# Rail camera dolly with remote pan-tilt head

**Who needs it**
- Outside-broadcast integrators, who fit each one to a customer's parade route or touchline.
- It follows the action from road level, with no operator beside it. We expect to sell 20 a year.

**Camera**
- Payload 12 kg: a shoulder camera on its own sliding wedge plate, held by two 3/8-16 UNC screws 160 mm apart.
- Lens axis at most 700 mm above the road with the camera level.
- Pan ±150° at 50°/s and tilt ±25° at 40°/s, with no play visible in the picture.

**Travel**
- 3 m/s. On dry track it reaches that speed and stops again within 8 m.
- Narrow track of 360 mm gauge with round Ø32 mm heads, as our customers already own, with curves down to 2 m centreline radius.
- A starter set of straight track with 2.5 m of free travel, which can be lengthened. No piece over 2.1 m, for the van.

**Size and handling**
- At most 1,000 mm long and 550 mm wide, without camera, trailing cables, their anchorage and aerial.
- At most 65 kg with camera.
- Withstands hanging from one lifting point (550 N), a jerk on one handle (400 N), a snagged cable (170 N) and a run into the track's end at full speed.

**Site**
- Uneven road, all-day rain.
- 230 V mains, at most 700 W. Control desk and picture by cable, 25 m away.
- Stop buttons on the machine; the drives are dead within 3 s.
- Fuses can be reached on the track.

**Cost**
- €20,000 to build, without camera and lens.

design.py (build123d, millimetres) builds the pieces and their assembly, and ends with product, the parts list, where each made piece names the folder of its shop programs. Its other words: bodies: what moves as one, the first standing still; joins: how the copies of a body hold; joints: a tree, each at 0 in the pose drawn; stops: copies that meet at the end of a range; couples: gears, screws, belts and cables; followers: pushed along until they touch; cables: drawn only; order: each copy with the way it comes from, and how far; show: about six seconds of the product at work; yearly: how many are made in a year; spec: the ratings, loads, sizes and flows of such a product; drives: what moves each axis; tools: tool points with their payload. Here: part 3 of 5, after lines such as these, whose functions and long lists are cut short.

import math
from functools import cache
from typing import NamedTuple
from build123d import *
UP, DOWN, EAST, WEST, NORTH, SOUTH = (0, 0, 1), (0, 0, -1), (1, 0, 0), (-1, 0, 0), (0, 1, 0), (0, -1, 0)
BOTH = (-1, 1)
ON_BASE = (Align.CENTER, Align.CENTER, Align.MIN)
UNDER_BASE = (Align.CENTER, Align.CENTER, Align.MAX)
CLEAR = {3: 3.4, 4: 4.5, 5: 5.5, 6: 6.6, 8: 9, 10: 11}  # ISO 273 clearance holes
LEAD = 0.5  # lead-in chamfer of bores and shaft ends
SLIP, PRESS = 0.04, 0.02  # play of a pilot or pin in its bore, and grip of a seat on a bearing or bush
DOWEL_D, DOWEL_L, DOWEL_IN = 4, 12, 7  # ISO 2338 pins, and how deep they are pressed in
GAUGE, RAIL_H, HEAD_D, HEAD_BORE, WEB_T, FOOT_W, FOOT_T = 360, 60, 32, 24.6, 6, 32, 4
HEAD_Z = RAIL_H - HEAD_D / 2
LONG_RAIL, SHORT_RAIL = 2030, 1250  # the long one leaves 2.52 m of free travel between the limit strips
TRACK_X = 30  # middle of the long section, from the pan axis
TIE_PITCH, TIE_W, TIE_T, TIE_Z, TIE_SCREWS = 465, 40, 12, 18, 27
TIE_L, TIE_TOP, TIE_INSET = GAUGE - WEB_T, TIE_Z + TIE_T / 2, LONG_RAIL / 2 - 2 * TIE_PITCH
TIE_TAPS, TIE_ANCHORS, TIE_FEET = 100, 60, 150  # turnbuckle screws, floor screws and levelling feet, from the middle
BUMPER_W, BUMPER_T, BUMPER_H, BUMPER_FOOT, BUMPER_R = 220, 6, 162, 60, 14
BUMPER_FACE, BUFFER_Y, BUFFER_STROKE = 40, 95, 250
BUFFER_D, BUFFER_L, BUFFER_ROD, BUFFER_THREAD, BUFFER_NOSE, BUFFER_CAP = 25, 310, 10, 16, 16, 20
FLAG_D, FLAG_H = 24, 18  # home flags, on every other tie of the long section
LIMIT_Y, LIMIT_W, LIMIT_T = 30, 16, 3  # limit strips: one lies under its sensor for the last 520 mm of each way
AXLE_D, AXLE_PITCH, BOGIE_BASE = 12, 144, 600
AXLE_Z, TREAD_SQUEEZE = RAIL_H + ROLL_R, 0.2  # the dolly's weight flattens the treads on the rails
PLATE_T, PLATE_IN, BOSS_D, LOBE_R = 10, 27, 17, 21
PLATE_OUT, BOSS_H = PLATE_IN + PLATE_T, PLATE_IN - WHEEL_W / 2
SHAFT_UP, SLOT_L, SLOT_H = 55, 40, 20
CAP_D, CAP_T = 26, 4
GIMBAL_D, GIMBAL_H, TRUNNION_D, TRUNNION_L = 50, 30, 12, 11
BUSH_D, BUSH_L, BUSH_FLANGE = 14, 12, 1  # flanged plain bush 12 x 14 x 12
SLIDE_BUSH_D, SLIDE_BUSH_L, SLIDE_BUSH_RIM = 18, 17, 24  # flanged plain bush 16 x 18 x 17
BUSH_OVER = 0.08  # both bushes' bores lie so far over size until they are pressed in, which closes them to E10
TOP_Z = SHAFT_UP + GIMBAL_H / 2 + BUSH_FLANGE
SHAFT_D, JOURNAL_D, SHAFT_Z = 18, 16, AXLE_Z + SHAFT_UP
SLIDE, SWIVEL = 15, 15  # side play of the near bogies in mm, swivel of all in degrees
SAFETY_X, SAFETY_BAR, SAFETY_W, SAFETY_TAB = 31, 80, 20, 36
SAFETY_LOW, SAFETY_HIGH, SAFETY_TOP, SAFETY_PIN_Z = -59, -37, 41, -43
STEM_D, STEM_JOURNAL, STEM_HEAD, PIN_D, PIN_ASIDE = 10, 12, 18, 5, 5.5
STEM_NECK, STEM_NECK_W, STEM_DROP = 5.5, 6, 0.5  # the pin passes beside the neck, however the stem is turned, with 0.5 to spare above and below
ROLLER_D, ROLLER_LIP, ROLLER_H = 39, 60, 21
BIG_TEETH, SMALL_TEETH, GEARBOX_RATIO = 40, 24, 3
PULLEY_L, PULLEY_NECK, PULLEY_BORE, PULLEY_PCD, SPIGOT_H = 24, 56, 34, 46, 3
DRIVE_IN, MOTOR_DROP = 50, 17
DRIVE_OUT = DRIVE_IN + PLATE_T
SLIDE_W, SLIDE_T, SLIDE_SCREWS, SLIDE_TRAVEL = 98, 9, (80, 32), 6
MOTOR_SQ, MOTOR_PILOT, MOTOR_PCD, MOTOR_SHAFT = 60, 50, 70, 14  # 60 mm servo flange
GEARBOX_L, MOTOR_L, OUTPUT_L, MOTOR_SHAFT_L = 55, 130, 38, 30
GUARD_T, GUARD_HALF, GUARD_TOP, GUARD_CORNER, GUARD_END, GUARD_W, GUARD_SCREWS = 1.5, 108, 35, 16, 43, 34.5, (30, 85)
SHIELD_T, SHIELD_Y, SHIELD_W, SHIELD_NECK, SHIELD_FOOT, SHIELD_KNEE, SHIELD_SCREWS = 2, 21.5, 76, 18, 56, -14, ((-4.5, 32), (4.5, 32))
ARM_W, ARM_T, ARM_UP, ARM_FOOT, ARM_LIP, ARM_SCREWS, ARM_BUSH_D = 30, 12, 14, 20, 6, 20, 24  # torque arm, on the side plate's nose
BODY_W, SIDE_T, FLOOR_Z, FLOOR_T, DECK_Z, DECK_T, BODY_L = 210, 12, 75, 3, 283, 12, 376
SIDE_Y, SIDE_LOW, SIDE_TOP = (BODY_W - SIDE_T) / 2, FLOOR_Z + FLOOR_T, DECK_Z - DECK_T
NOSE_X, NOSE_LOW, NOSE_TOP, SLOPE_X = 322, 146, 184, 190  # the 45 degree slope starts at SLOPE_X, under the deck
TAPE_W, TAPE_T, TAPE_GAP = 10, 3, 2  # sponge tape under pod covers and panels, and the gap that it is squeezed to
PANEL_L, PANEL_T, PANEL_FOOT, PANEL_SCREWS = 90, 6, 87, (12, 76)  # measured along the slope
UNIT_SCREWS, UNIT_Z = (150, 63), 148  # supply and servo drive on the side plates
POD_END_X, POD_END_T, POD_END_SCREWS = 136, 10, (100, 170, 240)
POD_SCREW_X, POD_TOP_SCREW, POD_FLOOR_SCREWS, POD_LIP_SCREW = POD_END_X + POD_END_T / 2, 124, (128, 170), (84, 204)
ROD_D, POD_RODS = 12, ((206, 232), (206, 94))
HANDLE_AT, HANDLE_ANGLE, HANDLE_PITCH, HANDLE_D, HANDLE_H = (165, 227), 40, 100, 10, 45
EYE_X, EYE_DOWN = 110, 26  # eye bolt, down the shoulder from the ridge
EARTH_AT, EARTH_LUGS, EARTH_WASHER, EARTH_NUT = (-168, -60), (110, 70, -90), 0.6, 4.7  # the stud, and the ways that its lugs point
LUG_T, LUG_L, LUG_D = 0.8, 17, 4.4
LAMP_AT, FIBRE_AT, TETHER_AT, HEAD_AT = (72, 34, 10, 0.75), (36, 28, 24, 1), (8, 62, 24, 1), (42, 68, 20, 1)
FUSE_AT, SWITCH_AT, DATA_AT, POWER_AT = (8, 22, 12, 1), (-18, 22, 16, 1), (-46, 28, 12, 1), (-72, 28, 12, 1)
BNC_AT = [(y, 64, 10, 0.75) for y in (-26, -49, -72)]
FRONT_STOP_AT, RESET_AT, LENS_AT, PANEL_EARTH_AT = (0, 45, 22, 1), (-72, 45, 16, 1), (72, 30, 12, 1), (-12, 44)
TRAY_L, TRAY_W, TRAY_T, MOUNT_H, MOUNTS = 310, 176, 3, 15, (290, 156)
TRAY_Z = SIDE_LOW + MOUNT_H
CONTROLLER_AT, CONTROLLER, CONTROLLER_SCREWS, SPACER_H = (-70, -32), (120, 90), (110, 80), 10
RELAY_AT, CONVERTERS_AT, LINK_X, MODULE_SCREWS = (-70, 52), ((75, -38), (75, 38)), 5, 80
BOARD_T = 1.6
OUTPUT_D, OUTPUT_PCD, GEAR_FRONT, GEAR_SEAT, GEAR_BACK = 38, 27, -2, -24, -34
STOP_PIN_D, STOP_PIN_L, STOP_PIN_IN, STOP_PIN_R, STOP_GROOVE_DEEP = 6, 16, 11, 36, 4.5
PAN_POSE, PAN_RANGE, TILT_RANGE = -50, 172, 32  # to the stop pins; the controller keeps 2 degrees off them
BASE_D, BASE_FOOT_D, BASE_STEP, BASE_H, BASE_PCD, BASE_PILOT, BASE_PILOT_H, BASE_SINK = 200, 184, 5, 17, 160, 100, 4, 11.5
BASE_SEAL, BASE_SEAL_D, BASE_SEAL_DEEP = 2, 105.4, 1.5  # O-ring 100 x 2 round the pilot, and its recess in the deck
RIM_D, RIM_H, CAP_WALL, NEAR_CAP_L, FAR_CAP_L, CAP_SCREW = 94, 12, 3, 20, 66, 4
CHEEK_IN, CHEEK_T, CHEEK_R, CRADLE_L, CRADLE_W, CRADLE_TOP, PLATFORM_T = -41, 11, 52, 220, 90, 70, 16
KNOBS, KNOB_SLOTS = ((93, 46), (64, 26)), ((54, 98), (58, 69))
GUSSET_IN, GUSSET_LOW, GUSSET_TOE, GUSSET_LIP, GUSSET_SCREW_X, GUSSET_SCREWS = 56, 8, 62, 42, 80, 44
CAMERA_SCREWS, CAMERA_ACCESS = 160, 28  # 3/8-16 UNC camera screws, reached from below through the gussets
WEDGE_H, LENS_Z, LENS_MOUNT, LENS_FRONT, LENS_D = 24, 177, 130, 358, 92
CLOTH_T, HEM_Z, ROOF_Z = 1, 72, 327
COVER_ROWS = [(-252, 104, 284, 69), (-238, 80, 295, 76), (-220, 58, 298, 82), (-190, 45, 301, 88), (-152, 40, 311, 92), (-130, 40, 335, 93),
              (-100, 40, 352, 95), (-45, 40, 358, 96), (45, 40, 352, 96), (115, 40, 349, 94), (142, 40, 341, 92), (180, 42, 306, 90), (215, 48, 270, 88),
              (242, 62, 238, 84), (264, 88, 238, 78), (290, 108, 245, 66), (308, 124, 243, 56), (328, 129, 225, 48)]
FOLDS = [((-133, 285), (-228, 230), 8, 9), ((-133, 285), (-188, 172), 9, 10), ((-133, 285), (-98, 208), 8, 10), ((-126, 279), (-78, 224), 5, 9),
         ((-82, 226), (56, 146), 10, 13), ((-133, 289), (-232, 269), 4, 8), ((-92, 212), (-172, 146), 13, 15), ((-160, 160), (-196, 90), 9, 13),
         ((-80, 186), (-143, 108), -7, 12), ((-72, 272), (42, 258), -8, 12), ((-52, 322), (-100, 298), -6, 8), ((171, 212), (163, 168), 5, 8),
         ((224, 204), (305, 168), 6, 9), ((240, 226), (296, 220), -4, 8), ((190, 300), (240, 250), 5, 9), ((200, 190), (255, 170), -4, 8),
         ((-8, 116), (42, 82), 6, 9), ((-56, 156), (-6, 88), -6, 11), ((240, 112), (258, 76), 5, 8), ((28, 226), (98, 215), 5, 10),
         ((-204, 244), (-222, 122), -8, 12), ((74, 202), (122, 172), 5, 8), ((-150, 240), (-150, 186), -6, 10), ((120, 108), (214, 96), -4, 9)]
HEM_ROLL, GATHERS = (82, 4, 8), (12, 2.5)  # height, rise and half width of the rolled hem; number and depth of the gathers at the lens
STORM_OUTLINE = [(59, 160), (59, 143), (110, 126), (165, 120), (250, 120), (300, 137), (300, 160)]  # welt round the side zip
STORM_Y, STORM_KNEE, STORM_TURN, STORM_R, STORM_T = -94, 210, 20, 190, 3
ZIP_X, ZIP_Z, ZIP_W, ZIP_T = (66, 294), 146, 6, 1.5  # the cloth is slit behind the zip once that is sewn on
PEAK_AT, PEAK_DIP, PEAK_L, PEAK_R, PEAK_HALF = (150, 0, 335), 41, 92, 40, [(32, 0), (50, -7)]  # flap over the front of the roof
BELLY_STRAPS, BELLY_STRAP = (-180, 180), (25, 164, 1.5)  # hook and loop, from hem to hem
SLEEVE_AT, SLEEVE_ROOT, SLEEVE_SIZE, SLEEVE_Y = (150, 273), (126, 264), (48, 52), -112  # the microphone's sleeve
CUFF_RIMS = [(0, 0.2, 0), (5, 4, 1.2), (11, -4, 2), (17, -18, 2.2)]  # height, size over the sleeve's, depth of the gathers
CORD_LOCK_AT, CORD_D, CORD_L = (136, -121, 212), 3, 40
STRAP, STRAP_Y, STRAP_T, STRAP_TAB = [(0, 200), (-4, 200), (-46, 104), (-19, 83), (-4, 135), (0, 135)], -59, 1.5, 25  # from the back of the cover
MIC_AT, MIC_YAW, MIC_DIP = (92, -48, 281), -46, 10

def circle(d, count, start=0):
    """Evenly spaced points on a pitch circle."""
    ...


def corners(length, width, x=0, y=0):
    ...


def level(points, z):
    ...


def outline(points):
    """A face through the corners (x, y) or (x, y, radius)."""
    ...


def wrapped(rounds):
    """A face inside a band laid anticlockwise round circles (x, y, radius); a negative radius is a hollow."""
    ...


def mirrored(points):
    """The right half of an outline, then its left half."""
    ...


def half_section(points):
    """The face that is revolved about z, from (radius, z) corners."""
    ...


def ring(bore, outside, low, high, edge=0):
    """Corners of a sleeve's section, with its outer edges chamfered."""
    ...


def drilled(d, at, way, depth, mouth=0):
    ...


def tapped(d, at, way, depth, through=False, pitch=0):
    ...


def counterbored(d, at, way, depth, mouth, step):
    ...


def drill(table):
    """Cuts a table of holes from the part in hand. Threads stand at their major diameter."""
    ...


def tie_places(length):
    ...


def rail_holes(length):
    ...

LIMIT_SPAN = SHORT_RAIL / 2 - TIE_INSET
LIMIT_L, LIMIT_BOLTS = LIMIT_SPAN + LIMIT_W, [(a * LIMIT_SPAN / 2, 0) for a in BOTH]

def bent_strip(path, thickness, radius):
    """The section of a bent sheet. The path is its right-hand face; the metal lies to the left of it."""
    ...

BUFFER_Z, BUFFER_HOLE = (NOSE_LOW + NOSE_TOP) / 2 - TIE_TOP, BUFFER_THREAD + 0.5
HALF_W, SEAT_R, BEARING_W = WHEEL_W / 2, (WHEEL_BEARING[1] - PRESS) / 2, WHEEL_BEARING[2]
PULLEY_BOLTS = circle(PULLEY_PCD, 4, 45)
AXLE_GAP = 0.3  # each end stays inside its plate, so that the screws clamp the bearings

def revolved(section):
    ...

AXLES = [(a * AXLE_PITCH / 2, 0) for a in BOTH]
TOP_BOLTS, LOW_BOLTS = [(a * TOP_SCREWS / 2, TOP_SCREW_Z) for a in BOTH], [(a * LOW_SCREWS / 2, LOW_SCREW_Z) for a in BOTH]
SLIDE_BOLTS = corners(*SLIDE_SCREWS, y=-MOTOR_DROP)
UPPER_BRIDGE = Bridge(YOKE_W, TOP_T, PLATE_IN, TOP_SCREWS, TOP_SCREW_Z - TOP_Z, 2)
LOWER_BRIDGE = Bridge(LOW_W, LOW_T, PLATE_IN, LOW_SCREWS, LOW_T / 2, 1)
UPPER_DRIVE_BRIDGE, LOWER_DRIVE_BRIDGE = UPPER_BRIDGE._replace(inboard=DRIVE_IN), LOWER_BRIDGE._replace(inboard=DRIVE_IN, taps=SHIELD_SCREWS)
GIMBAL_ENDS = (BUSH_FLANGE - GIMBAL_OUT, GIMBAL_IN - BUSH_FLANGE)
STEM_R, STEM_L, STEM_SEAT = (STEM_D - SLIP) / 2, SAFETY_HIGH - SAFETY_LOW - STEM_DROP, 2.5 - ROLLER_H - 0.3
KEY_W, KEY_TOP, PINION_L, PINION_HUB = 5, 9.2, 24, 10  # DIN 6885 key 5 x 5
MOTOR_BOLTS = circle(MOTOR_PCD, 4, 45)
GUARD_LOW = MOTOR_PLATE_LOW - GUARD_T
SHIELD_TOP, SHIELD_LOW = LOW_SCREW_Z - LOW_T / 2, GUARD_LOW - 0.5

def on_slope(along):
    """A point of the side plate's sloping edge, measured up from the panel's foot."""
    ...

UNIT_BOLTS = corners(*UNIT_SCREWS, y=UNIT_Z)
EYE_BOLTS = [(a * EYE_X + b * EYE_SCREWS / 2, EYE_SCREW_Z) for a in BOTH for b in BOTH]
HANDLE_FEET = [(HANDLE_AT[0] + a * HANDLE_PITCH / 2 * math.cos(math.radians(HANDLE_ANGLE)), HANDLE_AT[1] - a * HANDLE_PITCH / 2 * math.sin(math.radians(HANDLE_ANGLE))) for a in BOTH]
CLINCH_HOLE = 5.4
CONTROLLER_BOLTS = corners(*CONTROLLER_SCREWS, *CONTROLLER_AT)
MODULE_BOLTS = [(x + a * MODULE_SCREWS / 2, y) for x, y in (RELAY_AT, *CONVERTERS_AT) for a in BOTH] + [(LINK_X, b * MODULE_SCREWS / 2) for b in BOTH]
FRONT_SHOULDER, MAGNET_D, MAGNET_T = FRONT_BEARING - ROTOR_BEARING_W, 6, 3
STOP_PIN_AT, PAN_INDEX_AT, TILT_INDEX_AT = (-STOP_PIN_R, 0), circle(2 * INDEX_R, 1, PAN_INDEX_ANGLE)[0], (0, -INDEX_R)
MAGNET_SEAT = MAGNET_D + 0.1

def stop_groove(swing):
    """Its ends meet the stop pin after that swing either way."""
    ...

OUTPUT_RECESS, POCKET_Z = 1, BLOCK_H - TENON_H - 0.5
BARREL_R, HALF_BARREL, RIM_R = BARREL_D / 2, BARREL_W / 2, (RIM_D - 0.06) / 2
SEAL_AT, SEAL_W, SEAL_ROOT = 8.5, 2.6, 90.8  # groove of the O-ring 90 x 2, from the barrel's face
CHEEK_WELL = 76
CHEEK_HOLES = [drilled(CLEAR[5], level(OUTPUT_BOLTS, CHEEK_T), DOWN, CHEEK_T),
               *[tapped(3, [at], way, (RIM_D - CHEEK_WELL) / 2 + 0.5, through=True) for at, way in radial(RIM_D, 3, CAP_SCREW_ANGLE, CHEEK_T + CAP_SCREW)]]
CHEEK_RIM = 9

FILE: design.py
def make_cheek():
    with BuildPart() as part:
        with BuildSketch():
            add(wrapped(mirrored([(0, 0, CHEEK_R), (CHEEK_R + 11, -4, -10), (CRADLE_L / 2 - 4, GUSSET_LIP + 2, 4), (CRADLE_L / 2 - 3, CRADLE_TOP - 3, 3)])))
            for (start, end), (_, z) in zip(KNOB_SLOTS, KNOBS):
                with Locations([(a * (start + end) / 2, z) for a in BOTH]):
                    SlotCenterToCenter(end - start, CLEAR[6], mode=Mode.SUBTRACT)
        extrude(amount=CHEEK_T)
        top = CHEEK_T + CHEEK_RIM
        revolve(half_section([(CHEEK_WELL / 2, CHEEK_T), (RIM_R, CHEEK_T), (RIM_R, top - LEAD), (RIM_R - LEAD, top), (CHEEK_WELL / 2, top)]), Axis.Z)
        Cylinder(OUTPUT_D / 2, OUTPUT_RECESS, align=ON_BASE, mode=Mode.SUBTRACT)
        extrude(stop_groove(TILT_RANGE), STOP_GROOVE_DEEP, dir=UP, mode=Mode.SUBTRACT)
        drill([drilled(MAGNET_SEAT, [(*TILT_INDEX_AT, 0)], UP, MAGNET_T), *CHEEK_HOLES])
    return part.part


GUSSET_TOP = CRADLE_TOP - PLATFORM_T
GUSSET_OUTLINE = [(GUSSET_IN, GUSSET_LOW, 2), (GUSSET_TOE, GUSSET_LOW, 2), (CRADLE_L / 2, GUSSET_LIP, 4), (CRADLE_L / 2, GUSSET_TOP), (GUSSET_IN, GUSSET_TOP)]
GUSSET_HOLES = [*[tapped(6, level(KNOBS, a * CRADLE_W / 2), (0, 0, -a), 17) for a in BOTH], tapped(6, [(GUSSET_SCREW_X, GUSSET_TOP, a * GUSSET_SCREWS / 2) for a in BOTH], SOUTH, 13)]


def make_gusset():
    with BuildPart() as part:
        extrude(outline(GUSSET_OUTLINE), CRADLE_W / 2, both=True)
        drill([drilled(CAMERA_ACCESS, [(CAMERA_SCREWS / 2, GUSSET_TOP, 0)], SOUTH, GUSSET_TOP), *GUSSET_HOLES])
    return part.part


PLATFORM_BOLTS = corners(2 * GUSSET_SCREW_X, GUSSET_SCREWS)
CAMERA_AXIS = -CHEEK_IN - CRADLE_W / 2  # the camera's middle, from the platform's
CAMERA_HEAD, PLATFORM_POCKET = (20, 9), (100, 70, 9)  # room for the camera screws' heads, and the pocket underneath
PLATFORM_HOLES = [counterbored(CLEAR[6], level(PLATFORM_BOLTS, PLATFORM_T), DOWN, PLATFORM_T, 11, 7),
                  counterbored(10, [(a * CAMERA_SCREWS / 2, CAMERA_AXIS, 0) for a in BOTH], UP, PLATFORM_T, *CAMERA_HEAD)]


def make_platform():
    with BuildPart() as part:
        with BuildSketch():
            RectangleRounded(CRADLE_L, CRADLE_W, 2)
        extrude(amount=PLATFORM_T)
        with BuildSketch():
            RectangleRounded(*PLATFORM_POCKET[:2], 10)
        extrude(amount=PLATFORM_POCKET[2], mode=Mode.SUBTRACT)
        drill(PLATFORM_HOLES)
    return part.part


def make_star_knob():
    with BuildPart() as part:
        with BuildSketch(Plane.XY.offset(8)):
            add(wrapped([(*at, r) for lobe, dip in zip(circle(20, 5), circle(38, 5, 36)) for at, r in ((lobe, 5), (dip, -7))]))
        extrude(amount=12)
        fillet(part.faces().sort_by(Axis.Z)[-1].edges(), 2.5)
        revolve(half_section([(0, -25), (2.5, -25), (3, -24.5), (3, 0), (7, 0), (8, 8), (0, 8)]), Axis.Z)
        with Locations((0, 0, 20)):
            Cylinder(5, 2, mode=Mode.SUBTRACT)
    return part.part


# ---------------------------------------------------------------- Camera and rain cover

UNC, UNC_PITCH = 9.525, 1.5875  # 3/8-16
CAMERA_Z = CRADLE_TOP + WEDGE_H
SHOE_X, SHOE_H, SAFETY_STOP_X = -100, 7, 118  # the camera's dovetail, and the screw that keeps it in
BALANCE = 40  # the camera slides so far each way in the dovetail, until the lever clamps it
WEDGE_HOLES = [tapped(UNC, [(a * CAMERA_SCREWS / 2, 0, CRADLE_TOP) for a in BOTH], UP, 11, through=True, pitch=UNC_PITCH),
               tapped(6, [(SAFETY_STOP_X, 0, CRADLE_TOP)], UP, WEDGE_H - SHOE_H, through=True)]
DOVETAIL = mirrored([(20, CAMERA_Z - SHOE_H), (16, CAMERA_Z)])
MIC_PLACE = Pos(MIC_AT) * Rot(0, 0, MIC_YAW) * Rot(0, 90 + MIC_DIP, 0)
CUFF_PLACE = Pos(SLEEVE_AT[0], SLEEVE_Y, SLEEVE_AT[1]) * Plane.XZ.location


def make_camera_screw():
    with BuildPart() as part:
        revolve(half_section([(0, -16), (UNC / 2 - 0.6, -16), (UNC / 2, -15.4), (UNC / 2, 0), (9, 0), (9, 5, 1), (0, 5)]), Axis.Z)
        with Locations((0, 0, 5)):
            Box(20, 2, 4, mode=Mode.SUBTRACT)
    return part.part


def make_wedge_plate():
    with BuildPart() as part:
        with BuildSketch(Plane.XY.offset(CRADLE_TOP)):
            RectangleRounded(260, 76, 6)
        extrude(amount=WEDGE_H)
        extrude(Plane.YZ.offset(SHOE_X) * outline(DOVETAIL), 240, mode=Mode.SUBTRACT)
        with BuildSketch(Plane.XZ.offset(38)):
            with Locations((14, CRADLE_TOP + 12)):
                SlotOverall(44, 12)
        extrude(amount=8)
        drill(WEDGE_HOLES)
    return part.part


def make_camera():
    with BuildPart() as part:
        body = [(-160, CAMERA_Z), (LENS_MOUNT, CAMERA_Z), (LENS_MOUNT, 255, 8), (-110, 270, 10), (-160, 262)]
        extrude(Plane.XZ * outline(body), 60, both=True)
        extrude(Plane.XZ * outline([(-236, 128, 8), (-160, 116), (-160, 256), (-236, 250, 8)]), 46, both=True)
        with BuildSketch(Plane.XZ):
            add(outline([(-105, 260), (112, 250), (112, 346, 14), (-85, 351, 22)]))
            add(outline([(-70, 272, 6), (78, 266, 6), (78, 314, 8), (-62, 316, 8)]), mode=Mode.SUBTRACT)
        extrude(amount=14, both=True)
        extrude(Plane.YZ.offset(SHOE_X + BALANCE) * outline(DOVETAIL), SAFETY_STOP_X - 3 - SHOE_X - 2 * BALANCE)
        with Locations((MIC_AT[0], -30, MIC_AT[2] - 14)):
            Box(24, 40, 30)
        with Locations(MIC_PLACE):
            Cylinder(16, 26)
            Cylinder(10.5, 60, align=ON_BASE, mode=Mode.SUBTRACT)
        with Locations(Plane.YZ.offset(LENS_MOUNT) * Pos(0, LENS_Z)):
            Cylinder(27, 10, align=UNDER_BASE, mode=Mode.SUBTRACT)
    return part.part


def make_lens():
    """Drawn along z, from the camera's B4 mount, with its servo grip."""
    with BuildPart() as part:
        front, r = LENS_FRONT - LENS_MOUNT, LENS_D / 2
        revolve(half_section([(0, -9), (27, -9), (27, 0), (34, 0), (34, 20), (38, 24), (38, 130), (r - 4, 134), (r - 4, 196), (r, 198), (r, 208), (38, 209), (38, 216),
                              (40, 216), (40, front + 10), (36, front + 10), (34, front + 4), (0, front + 8)]), Axis.Z)
        with BuildSketch(Plane.XY.offset(14)):
            with Locations((-46, -10)):
                RectangleRounded(44, 66, 16)
        extrude(amount=100)
    return part.part


HOOD_W, HOOD_H, HOOD_FLARE, HOOD_L = 146, 126, 20, 42


def make_lens_hood():
    with BuildPart() as part:
        for wall, mode in ((0, Mode.ADD), (3, Mode.SUBTRACT)):
            with BuildSketch(Plane.XY.offset(wall)):
                RectangleRounded(96 - 2 * wall, 96 - 2 * wall, 44 - wall)
            for z, less in ((HOOD_FLARE + wall / 2, 8), (HOOD_L, 0)):
                with BuildSketch(Plane.XY.offset(z)):
                    RectangleRounded(HOOD_W - less - 2 * wall, HOOD_H - less / 2 - 2 * wall, 18 + 1.5 * less - wall)
            loft(ruled=True, mode=mode)
        Cylinder(44, 10, align=ON_BASE)
        Cylinder(40, 30, mode=Mode.SUBTRACT)
        with Locations((0, 0, HOOD_L + 293)):
            Cylinder(300, 2 * HOOD_W, rotation=(0, 90, 0), mode=Mode.SUBTRACT)
    return part.part


def make_microphone():
    return revolved([(0, 0), (10.5, 0), (10.5, 48), (20, 48, 6), (20, 208, 11), (0, 208)])


def cover_row(x):
    """Bottom, top and half width of the cover at x, on a smooth curve through its rows."""
    k = max(0, min(sum(row[0] <= x for row in COVER_ROWS) - 1, len(COVER_ROWS) - 2))
    before, a, b, after = (COVER_ROWS[max(0, min(k + step, len(COVER_ROWS) - 1))] for step in (-1, 0, 1, 2))
    span = b[0] - a[0]
    t = (x - a[0]) / span
    return [(1 + 2 * t) * (1 - t) ** 2 * a[i] + t * t * (3 - 2 * t) * b[i] + span * t * (1 - t) * ((1 - t) * (b[i] - before[i]) / (b[0] - before[0]) - t * (after[i] - a[i]) / (after[0] - a[0]))
            for i in (1, 2, 3)]


def fade(share):
    share = max(0, min(1, share))
    return share * share * (3 - 2 * share)


def cloth_rise(x, z):
    """How far the folds and the hem stand out of the cover's side."""
    rise = HEM_ROLL[1] * math.exp(-(((z - HEM_ROLL[0]) / HEM_ROLL[2]) ** 2))
    for (x0, z0), (x1, z1), height, width in FOLDS:
        t = max(0, min(1, ((x - x0) * (x1 - x0) + (z - z0) * (z1 - z0)) / ((x1 - x0) ** 2 + (z1 - z0) ** 2)))
        rise += height * (0.35 + 2.6 * t * (1 - t)) * math.exp(-((math.hypot(x - x0 - t * (x1 - x0), z - z0 - t * (z1 - z0)) / width) ** 2))
    return rise


STORM_SLOPE, STORM_LEAD = math.tan(math.radians(STORM_TURN)), STORM_R * math.tan(math.radians(STORM_TURN / 2))

STORM_X, STORM_Z = ((min(v), max(v)) for v in zip(*STORM_OUTLINE))


def storm_path(thickness):
    """The outer face of a strip that lies on the cloth along the zip."""
    return [(STORM_X[0], STORM_Y - thickness), (STORM_KNEE + thickness * STORM_LEAD / STORM_R, STORM_Y - thickness),
            (STORM_X[1], STORM_Y + (STORM_X[1] - STORM_KNEE) * STORM_SLOPE - thickness * math.hypot(1, STORM_SLOPE))]


def storm_seat(x):
    """Where the cloth lies flat under the storm flap."""
    past = max(0, x - STORM_KNEE + STORM_LEAD)
    if past < STORM_R * math.sin(math.radians(STORM_TURN)):
        return STORM_Y + STORM_R - math.sqrt(STORM_R**2 - past**2)
    return STORM_Y + (x - STORM_KNEE) * STORM_SLOPE


def cloth_point(x, turn, side):
    """A point of the cover's outside; turn runs from 0 at the ridge to 1 underneath."""
    low, high, half = cover_row(x)
    free = fade((COVER_ROWS[-1][0] - x) / 45)  # the cloth is drawn round and smooth on the lens
    across, up = math.sin(math.pi * turn), math.cos(math.pi * turn)
    power = 2 + free * (0.5 if up > 0 else 1.6)
    high = high - LENS_Z if up > 0 else LENS_Z - low
    across, up = across * high**0.5, up * half**0.5
    size = (abs(across) ** power + abs(up) ** power) ** (-1 / power)
    size *= 1 + GATHERS[1] / half * 4 * free * (1 - free) * math.cos(math.pi * GATHERS[0] * turn)
    z = LENS_Z + up * size * high
    y = side * across * size * (half + free * fade((x - COVER_ROWS[0][0]) / 25) * cloth_rise(x, z))
    flat = math.prod(fade(1 - max(start - 3 - v, v - end - 3) / 22) for v, (start, end) in ((x, STORM_X), (z, STORM_Z))) * (side < 0)
    return Vector(x, y + (storm_seat(x) - y) * flat * fade(-y / 35), z)


COVER_X, COVER_GRID, ROOF_X, ROOF_GRID = (COVER_ROWS[0][0], COVER_ROWS[-1][0]), (84, 54), (-150, 175), (46, 30)


@cache
def cloth_grid(side, inset, span=COVER_X, turns=(0, 1), counts=COVER_GRID):
    """Rows of points across the cloth, an inset under its outside."""
    rows = []
    for k in range(counts[0] + 1):
        x, points = span[0] + (span[1] - span[0]) * k / counts[0], []
        for turn in (turns[0] + (turns[1] - turns[0]) * j / counts[1] for j in range(counts[1] + 1)):
            along = cloth_point(min(x + 1, COVER_X[1]), turn, side) - cloth_point(max(x - 1, COVER_X[0]), turn, side)
            normal = along.cross(cloth_point(x, turn + 0.002, side) - cloth_point(x, turn - 0.002, side)).normalized() * side
            points.append(cloth_point(x, turn, side) - Vector(0, normal.Y, normal.Z) * (inset / (1 - normal.X**2)))
        rows.append(points)
    return rows


def smooth_face(grid):
    """A face through a grid of points."""
    curve = lambda points: Edge.make_spline(points, parameters=[k / (len(points) - 1) for k in range(len(points))])
    return Face.make_gordon_surface([curve(row) for row in grid], [curve([row[j] for row in grid]) for j in (0, -1)])


def between(*grids):
    """The solid between two smooth faces."""
    faces = [smooth_face(grid) for grid in grids]
    rims = [Face.make_surface_from_curves(a, b) for a, b in zip(*(face.edges() for face in faces))]
    return Solid(Shell([*faces, *rims]))


def cover_room(side, inset, beyond):
    """What one side of the cover encloses, reaching beyond its middle plane."""
    rows = cloth_grid(side, inset)
    return between(rows, [[Vector(row[0].X, -side * beyond, row[0].Z + (row[-1].Z - row[0].Z) * j / 3) for j in range(4)] for row in rows])


def sleeve(inset=0, past=0):
    """The microphone's sleeve on the near side, as a solid."""
    root, mouth = Vector(SLEEVE_ROOT[0], -10, SLEEVE_ROOT[1]), Vector(SLEEVE_AT[0], SLEEVE_Y, SLEEVE_AT[1])
    rims = [Pos(at) * (Plane.XZ * Wire.make_ellipse(SLEEVE_SIZE[0] - inset, SLEEVE_SIZE[1] - inset)) for at in (root, mouth + (mouth - root).normalized() * past)]
    return Solid.make_loft(rims, ruled=True)


def cover_half(side):
    with BuildPart() as part:
        add(between(cloth_grid(side, 0), cloth_grid(side, CLOTH_T)))
        split(bisect_by=Plane.XY.offset(HEM_Z), keep=Keep.TOP)
        split(bisect_by=Plane.XY.offset(ROOF_Z), keep=Keep.BOTTOM)
    return part.part


def make_near_cover():
    with BuildPart() as part:
        add(cover_half(-1))
        add(sleeve().cut(cover_room(-1, CLOTH_T / 2, 4)))
        add(sleeve(CLOTH_T, 2), mode=Mode.SUBTRACT)
    return part.part


def make_far_cover():
    return cover_half(1)


def roof_grid(inset):
    return cloth_grid(1, inset, ROOF_X, (-0.3, 0.3), ROOF_GRID)


def make_cover_roof():
    with BuildPart() as part:
        add(between(roof_grid(0), roof_grid(CLOTH_T)))
        split(bisect_by=Plane.XY.offset(ROOF_Z), keep=Keep.TOP)
    return part.part


def along_zip(width, short):
    """A bar square through the storm flap, along the zip and so much short of its ends."""
    start, end = ZIP_X[0] + short, ZIP_X[1] - short
    seat, reach = storm_seat(end) - STORM_T / 2, -STORM_Y / 2
    plan = outline([(start, seat - reach), (end + reach * STORM_SLOPE, seat - reach), (end - reach * STORM_SLOPE, seat + reach), (start, seat + reach)])
    return Solid.extrude(Pos(0, 0, ZIP_Z - width / 2) * plan, (0, 0, width))


def make_storm_flap():
    with BuildPart() as part:
        extrude(bent_strip(storm_path(STORM_T), STORM_T, STORM_R), STORM_Z[1])
        extrude(Plane.XZ * outline(STORM_OUTLINE), 2 * -STORM_Y, mode=Mode.INTERSECT)
        add(along_zip(ZIP_W, 0), mode=Mode.SUBTRACT)
    return part.part


def make_zip():
    """Lies shut in the welt's window, with its slider at the rear."""
    with BuildPart() as part:
        extrude(bent_strip(storm_path(ZIP_T), ZIP_T, STORM_R), STORM_Z[1])
        add(along_zip(ZIP_W - 0.4, 1), mode=Mode.INTERSECT)
        with BuildSketch(Plane.XZ.offset(ZIP_T - STORM_Y)):
            with Locations((ZIP_X[0] + 14, ZIP_Z)):
                SlotOverall(22, ZIP_W - 1)
        extrude(amount=STORM_T)
    return part.part


PEAK_PATH = mirrored(PEAK_HALF[::-1])[::-1]


def make_cover_peak():
    """Sewn along its upper edge; it sheds the rain off the roof's front seam."""
    with BuildPart() as part:
        extrude(Plane.YZ * bent_strip(PEAK_PATH, CLOTH_T, PEAK_R), PEAK_L)
    return part.part


def make_belly_strap():
    with BuildPart() as part:
        Box(*BELLY_STRAP, align=UNDER_BASE)
    return part.part


def make_sleeve_cuff():
    """Gathered round the microphone by its drawcord. It is drawn along z, from the sleeve's mouth."""
    with BuildPart() as part:
        for inset, mode in ((0, Mode.ADD), (2, Mode.SUBTRACT)):
            for z, more, pleat in CUFF_RIMS:
                with BuildSketch(Plane.XY.offset(z)):
                    Polygon([tuple(v * (size + more - inset + pleat * (-1) ** k) for v, size in zip(at, SLEEVE_SIZE)) for k, at in enumerate(circle(2, 36))], align=None)
            loft(ruled=True, mode=mode)
        add(CUFF_PLACE.inverse() * sleeve(CLOTH_T).cut(sleeve(3 * CLOTH_T, 2)))
        split(bisect_by=Plane.XY.offset(-8))
        with Locations(CUFF_PLACE.inverse() * MIC_PLACE):
            Cylinder(20.5, 400, mode=Mode.SUBTRACT)
        with Locations(CUFF_PLACE.inverse() * Pos(CORD_LOCK_AT) * Pos(0, 0, -CORD_L)):
            Cylinder(CORD_D / 2, CORD_L + 16, align=ON_BASE)
    return part.part


def make_cord_lock():
    with BuildPart() as part:
        revolve(half_section([(0, -7), (4.5, -7, 1), (4.5, 7), (3, 7), (3, 13, 1), (0, 13)]), Axis.Z)
        drill([drilled(CORD_D, [(0, 4.5, 0)], SOUTH, 9)])
    return part.part


def rear_panel_face():
    half = [cloth_point(COVER_ROWS[0][0], j / 16, 1) for j in range(17)]
    points = [(p.Y, p.Z) for p in half] + [(-p.Y, p.Z) for p in half[-2:0:-1]]
    return outline(points)


def make_cover_back():
    with BuildPart() as part:
        extrude(rear_panel_face(), CLOTH_T)
    return part.part


def make_cuff_strap():
    return revolved(ring(LENS_D, LENS_D + 4, 0, 10))


STRAP_PATH = [(STRAP[2][0], 0), (0, 0), (0, STRAP_TAB)]


def make_cover_strap():
    """Its end is turned over and sewn flat on the back of the cover."""
    with BuildPart() as part:
        extrude(bent_strip(STRAP_PATH, STRAP_T, STRAP_T), STRAP[0][1])
        extrude(Plane.XZ * outline(STRAP), STRAP_TAB, both=True, mode=Mode.INTERSECT)
    return part.part


# ---------------------------------------------------------------- Standard parts

BUTTON = {3: (5.7, 1.65, 2), 4: (7.6, 2.2, 2.5), 5: (9.5, 2.75, 3), 6: (10.5, 3.3, 4)}  # ISO 7380: head, height, key
CAP_HEAD = {3: (5.5, 3, 2.5), 4: (7, 4, 3), 5: (8.5, 5, 4), 6: (10, 6, 5), 8: (13, 8, 6), 10: (16, 10, 8)}  # ISO 4762
SUNK_HEAD = {4: (9, 2.5, 2.5), 5: (11.2, 3.1, 3)}  # ISO 10642
SET_KEY = {3: 1.5, 4: 2, 6: 3}  # ISO 4026
STANDARD = {"Button": "ISO7380", "Cap": "ISO4762", "Countersunk": "ISO10642", "Set": "ISO4026"}
TOOTHED = {4: "Small toothed washer", 5: "Toothed washer", 6: "Large toothed washer"}  # DIN 6798 A


def screw(kind, d, length):
    r, tip = d / 2, min(0.12 * d, 0.6)
    shank = [(0, -length), (r - tip, -length), (r, tip - length)]
    if kind == "Button":
        head, top, key = BUTTON[d]
        rest = [(r, 0), (head / 2, 0), (head / 2, 0.15 * top), (0.43 * head, 0.45 * top), (0.22 * head, top)]
    elif kind == "Cap":
        head, top, key = CAP_HEAD[d]
        rest = [(r, 0), (head / 2, 0), (head / 2, 0.9 * top), (head / 2 - 0.1 * top, top)]
    elif kind == "Countersunk":
        (head, depth, key), top = SUNK_HEAD[d], 0
        rest = [(r, -depth), (head / 2, 0)]
    else:
        top, key, rest = 0, SET_KEY[d], [(r, 0)]
    with BuildPart() as part:
        revolve(half_section([*shank, *rest, (0, top)]), Axis.Z)
        with BuildSketch(Plane.XY.offset(top)):
            RegularPolygon(key / 2, 6, major_radius=False)
        extrude(amount=-0.4 * d, mode=Mode.SUBTRACT)
    return part.part


def nut(d, flats, height):
    with BuildPart() as part:
        with BuildSketch():
            RegularPolygon(flats / 2, 6, major_radius=False)
            Circle(d / 2, mode=Mode.SUBTRACT)
        extrude(amount=height)
    return part.part


def dowel(d, length):
    return revolved(ring(0, d, 0, length, d / 10))


def make_clinch_nut():
    return revolved([(2, -0.9), (CLINCH_HOLE / 2, -0.9), (CLINCH_HOLE / 2, 0), (3.95, 0), (3.95, 2), (2, 2)])


def make_base_seal():
    with BuildPart() as part:
        Torus((BASE_PILOT + BASE_SEAL) / 2, BASE_SEAL / 2)
    return part.part


def inner_ring(size):
    return revolved(ring(size[0], size[3], 0, size[2]))


def outer_ring(size):
    return revolved(ring(size[3] + 0.1, size[1], 0, size[2], 0.3))


def flanged_bush(bore, outside, length, flange):
    r, top = outside / 2 + PRESS, length - BUSH_FLANGE
    return revolved([(bore / 2, -BUSH_FLANGE), (flange / 2, -BUSH_FLANGE), (flange / 2, 0), (r, 0), (r, top), (bore / 2, top)])


def make_plain_bush():
    return flanged_bush(TRUNNION_D + BUSH_OVER, BUSH_D, BUSH_L, 20)


def make_slide_bush():
    """Runs oiled on the cross shaft: the rail pushes the bogie far below this short guide, which would jam if it were dry."""
    return flanged_bush(JOURNAL_D + BUSH_OVER, SLIDE_BUSH_D, SLIDE_BUSH_L, SLIDE_BUSH_RIM)


def make_arm_bush():
    return flanged_bush(TRUNNION_D, ARM_BUSH_D, ARM_T + BUSH_FLANGE, 28)


def make_cap_seal():
    """O-ring 90 x 2, as it is squeezed in its groove."""
    return revolved([(SEAL_ROOT / 2, -1.1, 0.7), (RIM_D / 2, -1.1, 0.7), (RIM_D / 2, 1.1, 0.7), (SEAL_ROOT / 2, 1.1, 0.7)])


# ---------------------------------------------------------------- Where each copy goes, and in which order

PLACES, BODIES, JOINS, JOINTS, COUPLES, DRIVES, STOPS, FOLLOWERS = {}, {"track": []}, [], [], [], [], [], []
HALF_TURN, FLIP = Rot(0, 0, 180), Rot(180, 0, 0)


def facing(at, way):
    return Plane(at, z_dir=way).location


def point(frame, at=(0, 0, 0)):
    return [round(v, 3) for v in (frame * Pos(at)).position]


def direction(frame, way):
    return [round(v, 5) for v in (frame * Pos(way)).position - frame.position]


class Group:
    """Pieces that are put together on the bench. Places and ways are given in the group's own frame."""

    def __init__(self, name, body, frame=Location()):
        self.name, self.body, self.frame, self.steps = name, body, frame, []

    def place(self, piece, at, body=None):
        PLACES.setdefault(piece, []).append(self.frame * at)
        BODIES.setdefault(body or self.body, []).append(name := f"{piece}-{len(PLACES[piece])}")
        return name

    def step(self, names, way=None, travel=60, **more):
        self.steps.append({"put": names, **({"from": direction(self.frame, way), "travel": travel} if way and self.steps else {}), **more})
        return names

    def put(self, piece, at=Location(), way=None, travel=60, body=None, **more):
        return self.step([self.place(piece, at, body)], way, travel, **more)[0]

    def unit(self, parts, at, way, travel=60):
        """The parts (piece, body) of one bought unit."""
        return self.step([self.place(piece, at, body) for piece, body in parts], way, travel)

    def screws(self, kind, d, length, seats, way, frame=Location(), body=None):
        """Screws whose heads bear at the seats and look along the way."""
        names = [self.place(f"{kind} screw M{d}x{length}", frame * facing(at, way), body) for at in seats]
        return self.step(names, direction(frame, way), length + 8)

    def bonding_screws(self, d, length, seats, way, frame=Location()):
        """Button screws on toothed washers, which bite through the coat and so earth the piece."""
        self.step([self.place(TOOTHED[d], frame * facing(at, way)) for at in seats], direction(frame, way), 20)
        self.screws("Button", d, length, [tuple(Vector(at) + Vector(way) * EARTH_WASHER) for at in seats], way, frame)

    def fix(self, piece, at, way, to, how, body=None):
        """A piece that is pressed into, or glued to, another."""
        JOINS.append([name := self.put(piece, at, way, 30, body), to, how])
        return name

    def take(self, group, way=None, travel=60, **more):
        self.steps.append({"group": group.name, "steps": group.steps})
        first = len(self.steps) == 1
        self.step(["@" + group.name], None if first else way, travel, **more)


def joint(name, kind, on, frame, axis, **more):
    JOINTS.append({"name": name, "type": kind, "on": on, "moves": more.pop("moves", name), "at": point(frame), "axis": direction(frame, axis), **more})


def track_section(name, piece, length, x):
    section = Group(name, "track", Pos(x, 0, 0))
    rails = [section.put(piece, Pos(0, -GAUGE / 2))]
    section.step([section.place("Tie", Pos(along, 0, TIE_Z)) for along in tie_places(length)], NORTH)
    rails.append(section.put(piece, HALF_TURN * Pos(0, -GAUGE / 2), NORTH))
    for turn in (Location(), HALF_TURN):
        section.screws("Button", 6, 20, [(px, py - GAUGE / 2, pz) for px, py, pz in rail_holes(length)[0].at], SOUTH, turn)
    section.step([section.place("Levelling foot", Pos(along, b * TIE_FEET)) for along in tie_places(length) for b in BOTH], DOWN, 30)
    return section, rails


def fit_limit_strip(section, a):
    """Between the first two ties of an end section; a is the way along the track in which that section lies."""
    frame = Pos(-a * LIMIT_SPAN / 2, a * LIMIT_Y, TIE_TOP)
    section.step([section.place("Strip spacer", frame * Pos(at)) for at in LIMIT_BOLTS], UP)
    section.put("Limit strip", frame * Pos(0, 0, FLAG_H - LIMIT_T), UP)
    section.screws("Countersunk", 4, 25, level(LIMIT_BOLTS, FLAG_H - 0.1), UP, frame)


def lay_track(works):
    section, rails = track_section("long section", "Long rail", LONG_RAIL, TRACK_X)
    for a in BOTH:
        for rail_name, b in zip(rails, BOTH):
            JOINS.append([section.put("Joint cone", facing((a * LONG_RAIL / 2, b * GAUGE / 2, HEAD_Z), (a, 0, 0)), (a, 0, 0)), rail_name, "glue"])
    flags = [(x, 0) for x in tie_places(LONG_RAIL)[::2]]
    section.step([section.place("Home flag", Pos(*at, TIE_TOP)) for at in flags], UP)
    section.screws("Cap", 6, 20, level(flags, TIE_TOP + 8), UP)
    works.take(section)
    for a, name in zip(BOTH, ("rear section", "front section")):
        section, _ = track_section(name, "Short rail", SHORT_RAIL, TRACK_X + a * (LONG_RAIL + SHORT_RAIL) / 2)
        fit_limit_strip(section, a)
        works.take(section, (a, 0, 0))
        middles = [(TRACK_X + a * LONG_RAIL / 2, b * TIE_TAPS, TIE_TOP) for b in BOTH]
        works.step([works.place("Turnbuckle", Pos(at)) for at in middles], UP)
        works.screws("Button", 6, 16, [(x + c * TIE_INSET, y, z + 5) for x, y, z in middles for c in BOTH], UP)


LAST_TIE = LONG_RAIL / 2 + SHORT_RAIL - TIE_INSET
# To the end of the buffers' stroke, which the controller keeps out of. Long sections are added for a longer run: 3 m/s needs 6.3 m to start and stop.
TRAVEL = [TRACK_X + a * (LAST_TIE - BUMPER_FACE + BUMPER_T - BUFFER_NOSE - BUFFER_CAP - NOSE_X) for a in BOTH]


def fit_bumpers(works):
    for name, turn, end in zip(("rear bumper", "front bumper"), (HALF_TURN, Location()), TRAVEL):
        bumper = Group(name, "track", Pos(TRACK_X, 0, 0) * turn * Pos(LAST_TIE, 0, TIE_TOP))
        bumper.put("Bumper bracket")
        for k, b in enumerate(BOTH, 1):
            seat, moving = facing((BUMPER_T - BUMPER_FACE, b * BUFFER_Y, BUFFER_Z), WEST), f"{name} rod {k}"
            bumper.unit((("Buffer", None), ("Buffer rod", moving)), seat, EAST, BUFFER_STROKE + 60)
            bumper.put("Buffer nut", seat * Pos(0, 0, BUMPER_T), WEST, BUFFER_STROKE + 60)
            bumper.put("Buffer cap", seat * Pos(0, 0, BUFFER_NOSE + BUFFER_STROKE), WEST, body=moving)
            joint(moving, "slide", "track", bumper.frame * seat, DOWN, range=[0, BUFFER_STROKE])
            meeting = [BODIES[moving][-1], "Side plate-1" if point(bumper.frame * seat)[1] < 0 else "Side plate-2"]
            FOLLOWERS.append({"joint": moving, "between": meeting, "toward": -1})
        STOPS.append({"joint": "travel", "at": end, "between": meeting[::-1]})
        works.take(bumper, UP)
        works.screws("Cap", 6, 16, [(0, y, BUMPER_T) for y in (-TIE_TAPS, 0, TIE_TAPS)], UP, bumper.frame)


def build_wheel(name, bogie, a, driven):
    """A wheel on its axle; z points inboard. On the driven bogie it carries a pulley."""
    wheel = Group(name, name, bogie.frame * Pos(a * AXLE_PITCH / 2, 0, 0) * Rot(-90, 0, 0))
    hub = wheel.put("Drive hub" if driven else "Wheel hub")
    tread = wheel.put("Tread", way=UP)
    JOINS.append([tread, hub, "glue"])
    rings = (("Wheel bearing outer", name), ("Wheel bearing inner", bogie.body))
    JOINS.append([wheel.unit(rings, Pos(0, 0, -HALF_W), DOWN)[0], hub, "press"])
    wheel.put("Bearing spacer", Pos(0, 0, BEARING_W - HALF_W), UP, body=bogie.body)
    JOINS.append([wheel.unit(rings, Pos(0, 0, HALF_W - BEARING_W), UP)[0], hub, "press"])
    wheel.put("Drive axle" if driven else "Axle", Pos(0, 0, AXLE_GAP - PLATE_OUT), DOWN, 110, bogie.body)
    pulley = None
    if driven:
        pulley = wheel.put("Wheel pulley", Pos(0, 0, HALF_W) if a > 0 else Pos(0, 0, HALF_W + PULLEY_L) * FLIP, UP)
        wheel.screws("Cap", 4, 30, level(PULLEY_BOLTS, HALF_W + PULLEY_L - 4.5), UP)
        wheel.put("Pulley spacer", Pos(0, 0, HALF_W), UP, body=bogie.body)
    JOINTS.append({"name": name, "type": "hinge", "on": bogie.body, "moves": name, "at": point(wheel.frame), "axis": list(NORTH)})
    return wheel, tread, pulley


def build_gimbal(bogie, driven):
    gimbal = Group(bogie.name + " gimbal", bogie.body, bogie.frame)
    block = gimbal.put("Drive gimbal block" if driven else "Gimbal block", Pos(0, 0, SHAFT_UP), body=gimbal.name)
    for y, inward, outward in zip(GIMBAL_ENDS, (NORTH, SOUTH), (SOUTH, NORTH)):
        JOINS.append([gimbal.put("Slide bush", facing((0, y, SHAFT_UP), inward), outward, body=gimbal.name), block, "press"])
    sizes = (UPPER_DRIVE_BRIDGE, LOWER_DRIVE_BRIDGE) if driven else (UPPER_BRIDGE, LOWER_BRIDGE)
    for which, size, way, turn in zip(("Upper", "Lower"), sizes, (UP, DOWN), (Location(), Rot(0, 180, 0))):
        bar = Group(f"{bogie.name} {which.lower()} bridge", bogie.body, bogie.frame * Pos(0, 0, SHAFT_UP) * turn * Pos(0, 0, TOP_Z - SHAFT_UP))
        name = bar.put(f"{which} drive bridge" if driven else f"{which} bridge")
        bar.fix("Plain bush", Location(), DOWN, name, "press")
        for y, inward in size.ends:
            bar.fix("Dowel", facing((0, y, size.screw_z), inward) * Pos(0, 0, DOWEL_IN - DOWEL_L), tuple(-v for v in inward), name, "press")
        gimbal.take(bar, way)
    return gimbal


def fit_travel_drive(bogie, side, wheels):
    """The motor plate, whose frame is side, goes on with its geared motor and belts; the belts slide over the wheels' pulleys."""
    bogie.put("Belt shield", way=NORTH)
    bogie.screws("Button", 4, 8, level(SHIELD_SCREWS, SHIELD_TOP - SHIELD_T), DOWN)
    mount = Group("travel drive", bogie.body, bogie.frame)
    mount.put("Motor plate", side)
    drive = Group("geared motor", bogie.body, bogie.frame * side * Pos(0, -MOTOR_DROP, PLATE_T + SLIDE_T))
    _, output, sun = drive.unit((("Gearbox", None), ("Gearbox output", "motor pulley"), ("Gearbox input", "travel rotor")), Location(), None)
    drive.put("Motor slide", Pos(0, 0, -SLIDE_T), DOWN)
    drive.screws("Countersunk", 5, 16, level(MOTOR_BOLTS, 0.1 - SLIDE_T), DOWN)
    pulley_z = HALF_W + 1 - DRIVE_OUT - SLIDE_T
    pinion = drive.put("Motor pulley", Pos(0, 0, pulley_z), DOWN, body="motor pulley")
    drive.screws("Set", 4, 5, [(-MOTOR_SHAFT / 2 - 5, 0, pulley_z + PINION_L + PINION_HUB / 2)], WEST, body="motor pulley")
    motor, rotor = drive.unit((("Travel motor", None), ("Travel rotor", "travel rotor")), Pos(0, 0, GEARBOX_L), UP)
    drive.screws("Cap", 5, 16, level(MOTOR_BOLTS, GEARBOX_L + 8), UP)
    JOINS.append([sun, rotor, "clamp"])
    mount.take(drive, NORTH, 80)
    mount.step([mount.place("Washer M6", side * Pos(x, y, PLATE_T + SLIDE_T)) for x, y in SLIDE_BOLTS], NORTH)
    mount.screws("Cap", 6, 20, level(SLIDE_BOLTS, PLATE_T + SLIDE_T + 1.6), UP, side)
    # The endless belts are looped over the motor pulley's flanges while they hang slack
    belts = [mount.put("Belt", Pos(0, HALF_W + 0.5 + PULLEY_L * (2 + a) / 4, -MOTOR_DROP) * Rot(90, 0, 0) * Rot(0, 0, math.degrees(math.atan2(MOTOR_DROP, a * AXLE_PITCH / 2))), in_place="opened") for a in BOTH]
    bogie.take(mount, NORTH)
    for name in ("motor pulley", "travel rotor"):
        joint(name, "hinge", bogie.body, drive.frame, DOWN)
    (first, _, first_pulley), (second, _, second_pulley) = wheels
    COUPLES.extend([{"follows": "motor pulley", "drive": first.name, "between": [pinion, first_pulley], "belt": belts[0]},
                    {"follows": second.name, "drive": "motor pulley", "between": [second_pulley, pinion], "belt": belts[1]},
                    {"follows": "travel rotor", "drive": "motor pulley", "ratio": GEARBOX_RATIO, "between": [sun, output], "unit": True}])
    # The motor gives 106 N at its rated torque. The driven bogie's grip limits the ramps: about 90 N (1.3 m/s2 to start, 1.6 to stop) dry, and 45 N (0.8 m/s2) wet.
    DRIVES.append({"joint": "travel", "by": [motor, rotor], "rated": 106, "peak": 170, "speed": 3000, "brake": True})


def build_bogie(name, x, near, driven=False, safety=None):
    """safety: the plate that carries the safety bracket, outer or inner, if there is one."""
    bogie = Group(name, name, Pos(x, 0, AXLE_Z) * (Location() if near else HALF_TURN) * Pos(0, -GAUGE / 2))
    outer, inner = Plane.XZ.offset(PLATE_IN).location, HALF_TURN * Plane.XZ.offset(DRIVE_IN if driven else PLATE_IN).location
    gimbal = build_gimbal(bogie, driven)
    # Slide and swivel are for curved track. On this straight track the rail holds both at 0.
    ranges = {"type": "turn-slide", "range": {"slide": [-SLIDE, SLIDE], "turn": [-3, 3]}} if near else {"type": "hinge", "range": [-3, 3]}
    JOINTS.append({"name": gimbal.name, "on": "chassis", "moves": gimbal.name, "at": point(bogie.frame, (0, 0, SHAFT_UP)), "axis": list(NORTH), **ranges})
    joint(name + " swivel", "hinge", gimbal.name, bogie.frame * Pos(0, 0, SHAFT_UP), UP, moves=name, range=[-SWIVEL, SWIVEL])
    bogie.put("Bogie plate", outer)
    wheels = [build_wheel(f"{name} wheel {k}", bogie, a, driven) for k, a in enumerate(BOTH, 1)]
    bogie.take(gimbal, NORTH, 90)
    for wheel, tread, _ in wheels:
        bogie.take(wheel, NORTH, 110)
        if not (driven and wheel is wheels[1][0]):
            COUPLES.append({"follows": wheel.name, "drive": "travel", "between": [tread, f"Long rail-{1 if near else 2}"], "friction": True})
    if driven:
        fit_travel_drive(bogie, inner, wheels)
    else:
        bogie.put("Bogie plate", inner, NORTH)
    for side, bracket in ((outer, safety == "outer"), (inner, safety == "inner")):
        if bracket:
            bogie.put("Safety bracket", side * Pos(0, 0, PLATE_T), direction(side, UP))
        bogie.screws("Button", 6, 20, level(TOP_BOLTS, PLATE_T), UP, side)
        bogie.screws("Button", 6, 30 if bracket else 20, level(LOW_BOLTS, PLATE_T * (1 + bracket)), UP, side)
        bogie.step([bogie.place("Axle cap", side * Pos(x, y, PLATE_T)) for x, y in AXLES], direction(side, UP))
        bogie.screws("Button", 6, 16, level(AXLES, PLATE_T + CAP_T), UP, side)
    if driven:
        for turn in (0, 180):
            half = inner * Pos(0, 0, PLATE_T - GUARD_W / 2) * Rot(0, turn, 0)
            bogie.put("Belt guard", half, direction(half, EAST), 120)
        bogie.screws("Button", 4, 8, [(a * x, GUARD_LOW, PLATE_T / 2) for a in BOTH for x in GUARD_SCREWS], SOUTH, inner)
    return bogie


def fit_safety_rollers(works, bogie, side):
    """They come up from below once the dolly stands on the track, and the pin passes beside the necks of both stems."""
    for k, a in enumerate(BOTH, 1):
        roller = Group(f"{bogie.name} safety roller {k}", bogie.body, bogie.frame * Pos(a * SAFETY_X, side * PLATE_OUT, SAFETY_LOW - STEM_DROP))
        roller.put("Safety stem")
        roller.put("Safety roller", Pos(0, 0, STEM_SEAT - 2.5), UP, body=roller.name)
        joint(roller.name, "hinge", bogie.body, roller.frame * Pos(0, 0, -ROLLER_H / 2), UP)
        works.take(roller, path=[[0, 0, -STEM_L - 0.5], direction(bogie.frame, (0, side * 70, 0))])
    pin = works.put("Lock pin", bogie.frame * Plane((-SAFETY_BAR / 2, side * (PLATE_OUT + PIN_ASIDE), SAFETY_PIN_Z), x_dir=NORTH, z_dir=WEST).location, direction(bogie.frame, WEST), 100, bogie.body)
    # The pin's balls lock, and draw in only while its button is pressed
    JOINS.append([pin, next(name for name in BODIES[bogie.body] if name.startswith("Safety bracket")), "snap"])


SIDE_FRAME = HALF_TURN * Plane.XZ.offset(BODY_W / 2 - SIDE_T).location  # of the far side plate


def build_side(name, turn, unit):
    """A side plate with its pod's ends, rods and handles, and the unit that the pod holds."""
    side = Group(name, "chassis", turn)
    side.put("Side plate", SIDE_FRAME)
    side.put(unit, SIDE_FRAME * Pos(0, UNIT_Z, SIDE_T), NORTH)
    side.screws("Button", 4, 16, level(UNIT_BOLTS, 0), DOWN, SIDE_FRAME)
    for a in BOTH:
        end = Group(f"{name} pod end {(a + 3) // 2}", "chassis", turn * Plane.YZ.offset(a * POD_SCREW_X).location)
        end.put("Pod end")
        end.put("Handle", Pos(*HANDLE_AT, a * POD_END_T / 2) * Rot(0, 0, -HANDLE_ANGLE) * Rot(90 - 90 * a, 0, 0), (0, 0, a))
        end.bonding_screws(5, 20, level(HANDLE_FEET, -a * POD_END_T / 2), (0, 0, -a))
        side.take(end, NORTH)
        side.screws("Button", 6, 25, [(a * POD_SCREW_X, BODY_W / 2 - SIDE_T, z) for z in POD_END_SCREWS], SOUTH)
    side.step([side.place("Eye bracket", Plane.YZ.offset(a * EYE_X).location) for a in BOTH], NORTH, 120)
    side.bonding_screws(6, 25, level(EYE_BOLTS, 0), DOWN, SIDE_FRAME)
    side.step([side.place("Pod rod", facing((-POD_END_X, y, z), EAST)) for y, z in POD_RODS], NORTH)
    for a in BOTH:
        side.screws("Button", 5, 20, [(a * (POD_END_X + POD_END_T), y, z) for y, z in POD_RODS], (a, 0, 0))
    return side


def build_tray():
    tray = Group("electronics tray", "chassis", Pos(0, 0, TRAY_Z))
    tray.put("Tray")
    for piece, at in zip(("Safety relay", "Converter 24 V", "Converter 12 V"), (RELAY_AT, *CONVERTERS_AT)):
        tray.put(piece, Pos(*at, TRAY_T), UP)
    tray.put("Fibre converter", Pos(LINK_X, 0, TRAY_T) * Rot(0, 0, 90), UP)
    tray.screws("Button", 4, 8, level(MODULE_BOLTS, 0), DOWN)
    tray.step([tray.place("Board spacer", Pos(x, y, TRAY_T)) for x, y in CONTROLLER_BOLTS], UP)
    tray.screws("Button", 3, 6, level(CONTROLLER_BOLTS, 0), DOWN)
    tray.put("Controller board", Pos(*CONTROLLER_AT, TRAY_T + SPACER_H), UP)
    tray.screws("Button", 3, 6, level(CONTROLLER_BOLTS, TRAY_T + SPACER_H + BOARD_T), UP)
    tray.step([tray.place("Rubber mount", Pos(x, y, -MOUNT_H)) for x, y in corners(*MOUNTS)], DOWN)
    tray.screws("Button", 4, 8, level(corners(*MOUNTS), TRAY_T), UP)
    return tray


PANEL_FRAME = Plane((-on_slope(0)[0], 0, on_slope(0)[1]), x_dir=SOUTH, z_dir=(-1, 0, 1)).offset(TAPE_GAP).location  # of the rear panel
PANEL_PARTS = [("Panel lamp", LAMP_AT), ("Fibre socket", FIBRE_AT), ("Tether socket", TETHER_AT), ("Head socket", HEAD_AT), ("Fuse holder", FUSE_AT),
               ("Mains switch", SWITCH_AT), ("M12 socket", DATA_AT), ("Power socket", POWER_AT), *[("BNC socket", at) for at in BNC_AT]]
FRONT_PARTS = [("Stop button", FRONT_STOP_AT), ("Reset button", RESET_AT), ("Lens socket", LENS_AT)]


def on_panel(at):
    return Pos(-at[0], at[1], PANEL_T)


FLOOR_STUD, PANEL_STUD = Pos(*EARTH_AT, SIDE_LOW), Pos(-PANEL_EARTH_AT[0], PANEL_EARTH_AT[1], 0) * FLIP

def lug_places(stud, angles):
    return [stud * Pos(0, 0, EARTH_WASHER + EARTH_NUT + k * LUG_T) * Rot(0, 0, angle) for k, angle in enumerate(angles)]


def fit_earth_stud(group, stud, wall, length, angles):
    """A screw through the wall, tight on a toothed washer; a second nut holds the lugs."""
    inward = direction(stud, UP)
    group.screws("Button", 5, length, [(0, 0, -wall)], DOWN, stud)
    group.put("Toothed washer", stud, inward, 20)
    group.put("Earth nut", stud * Pos(0, 0, EARTH_WASHER), inward, 20)
    for at in lug_places(stud, angles):
        group.put("Ring terminal", at, inward, 20)
    group.put("Earth nut", stud * Pos(0, 0, EARTH_WASHER + EARTH_NUT + len(angles) * LUG_T), inward, 20)
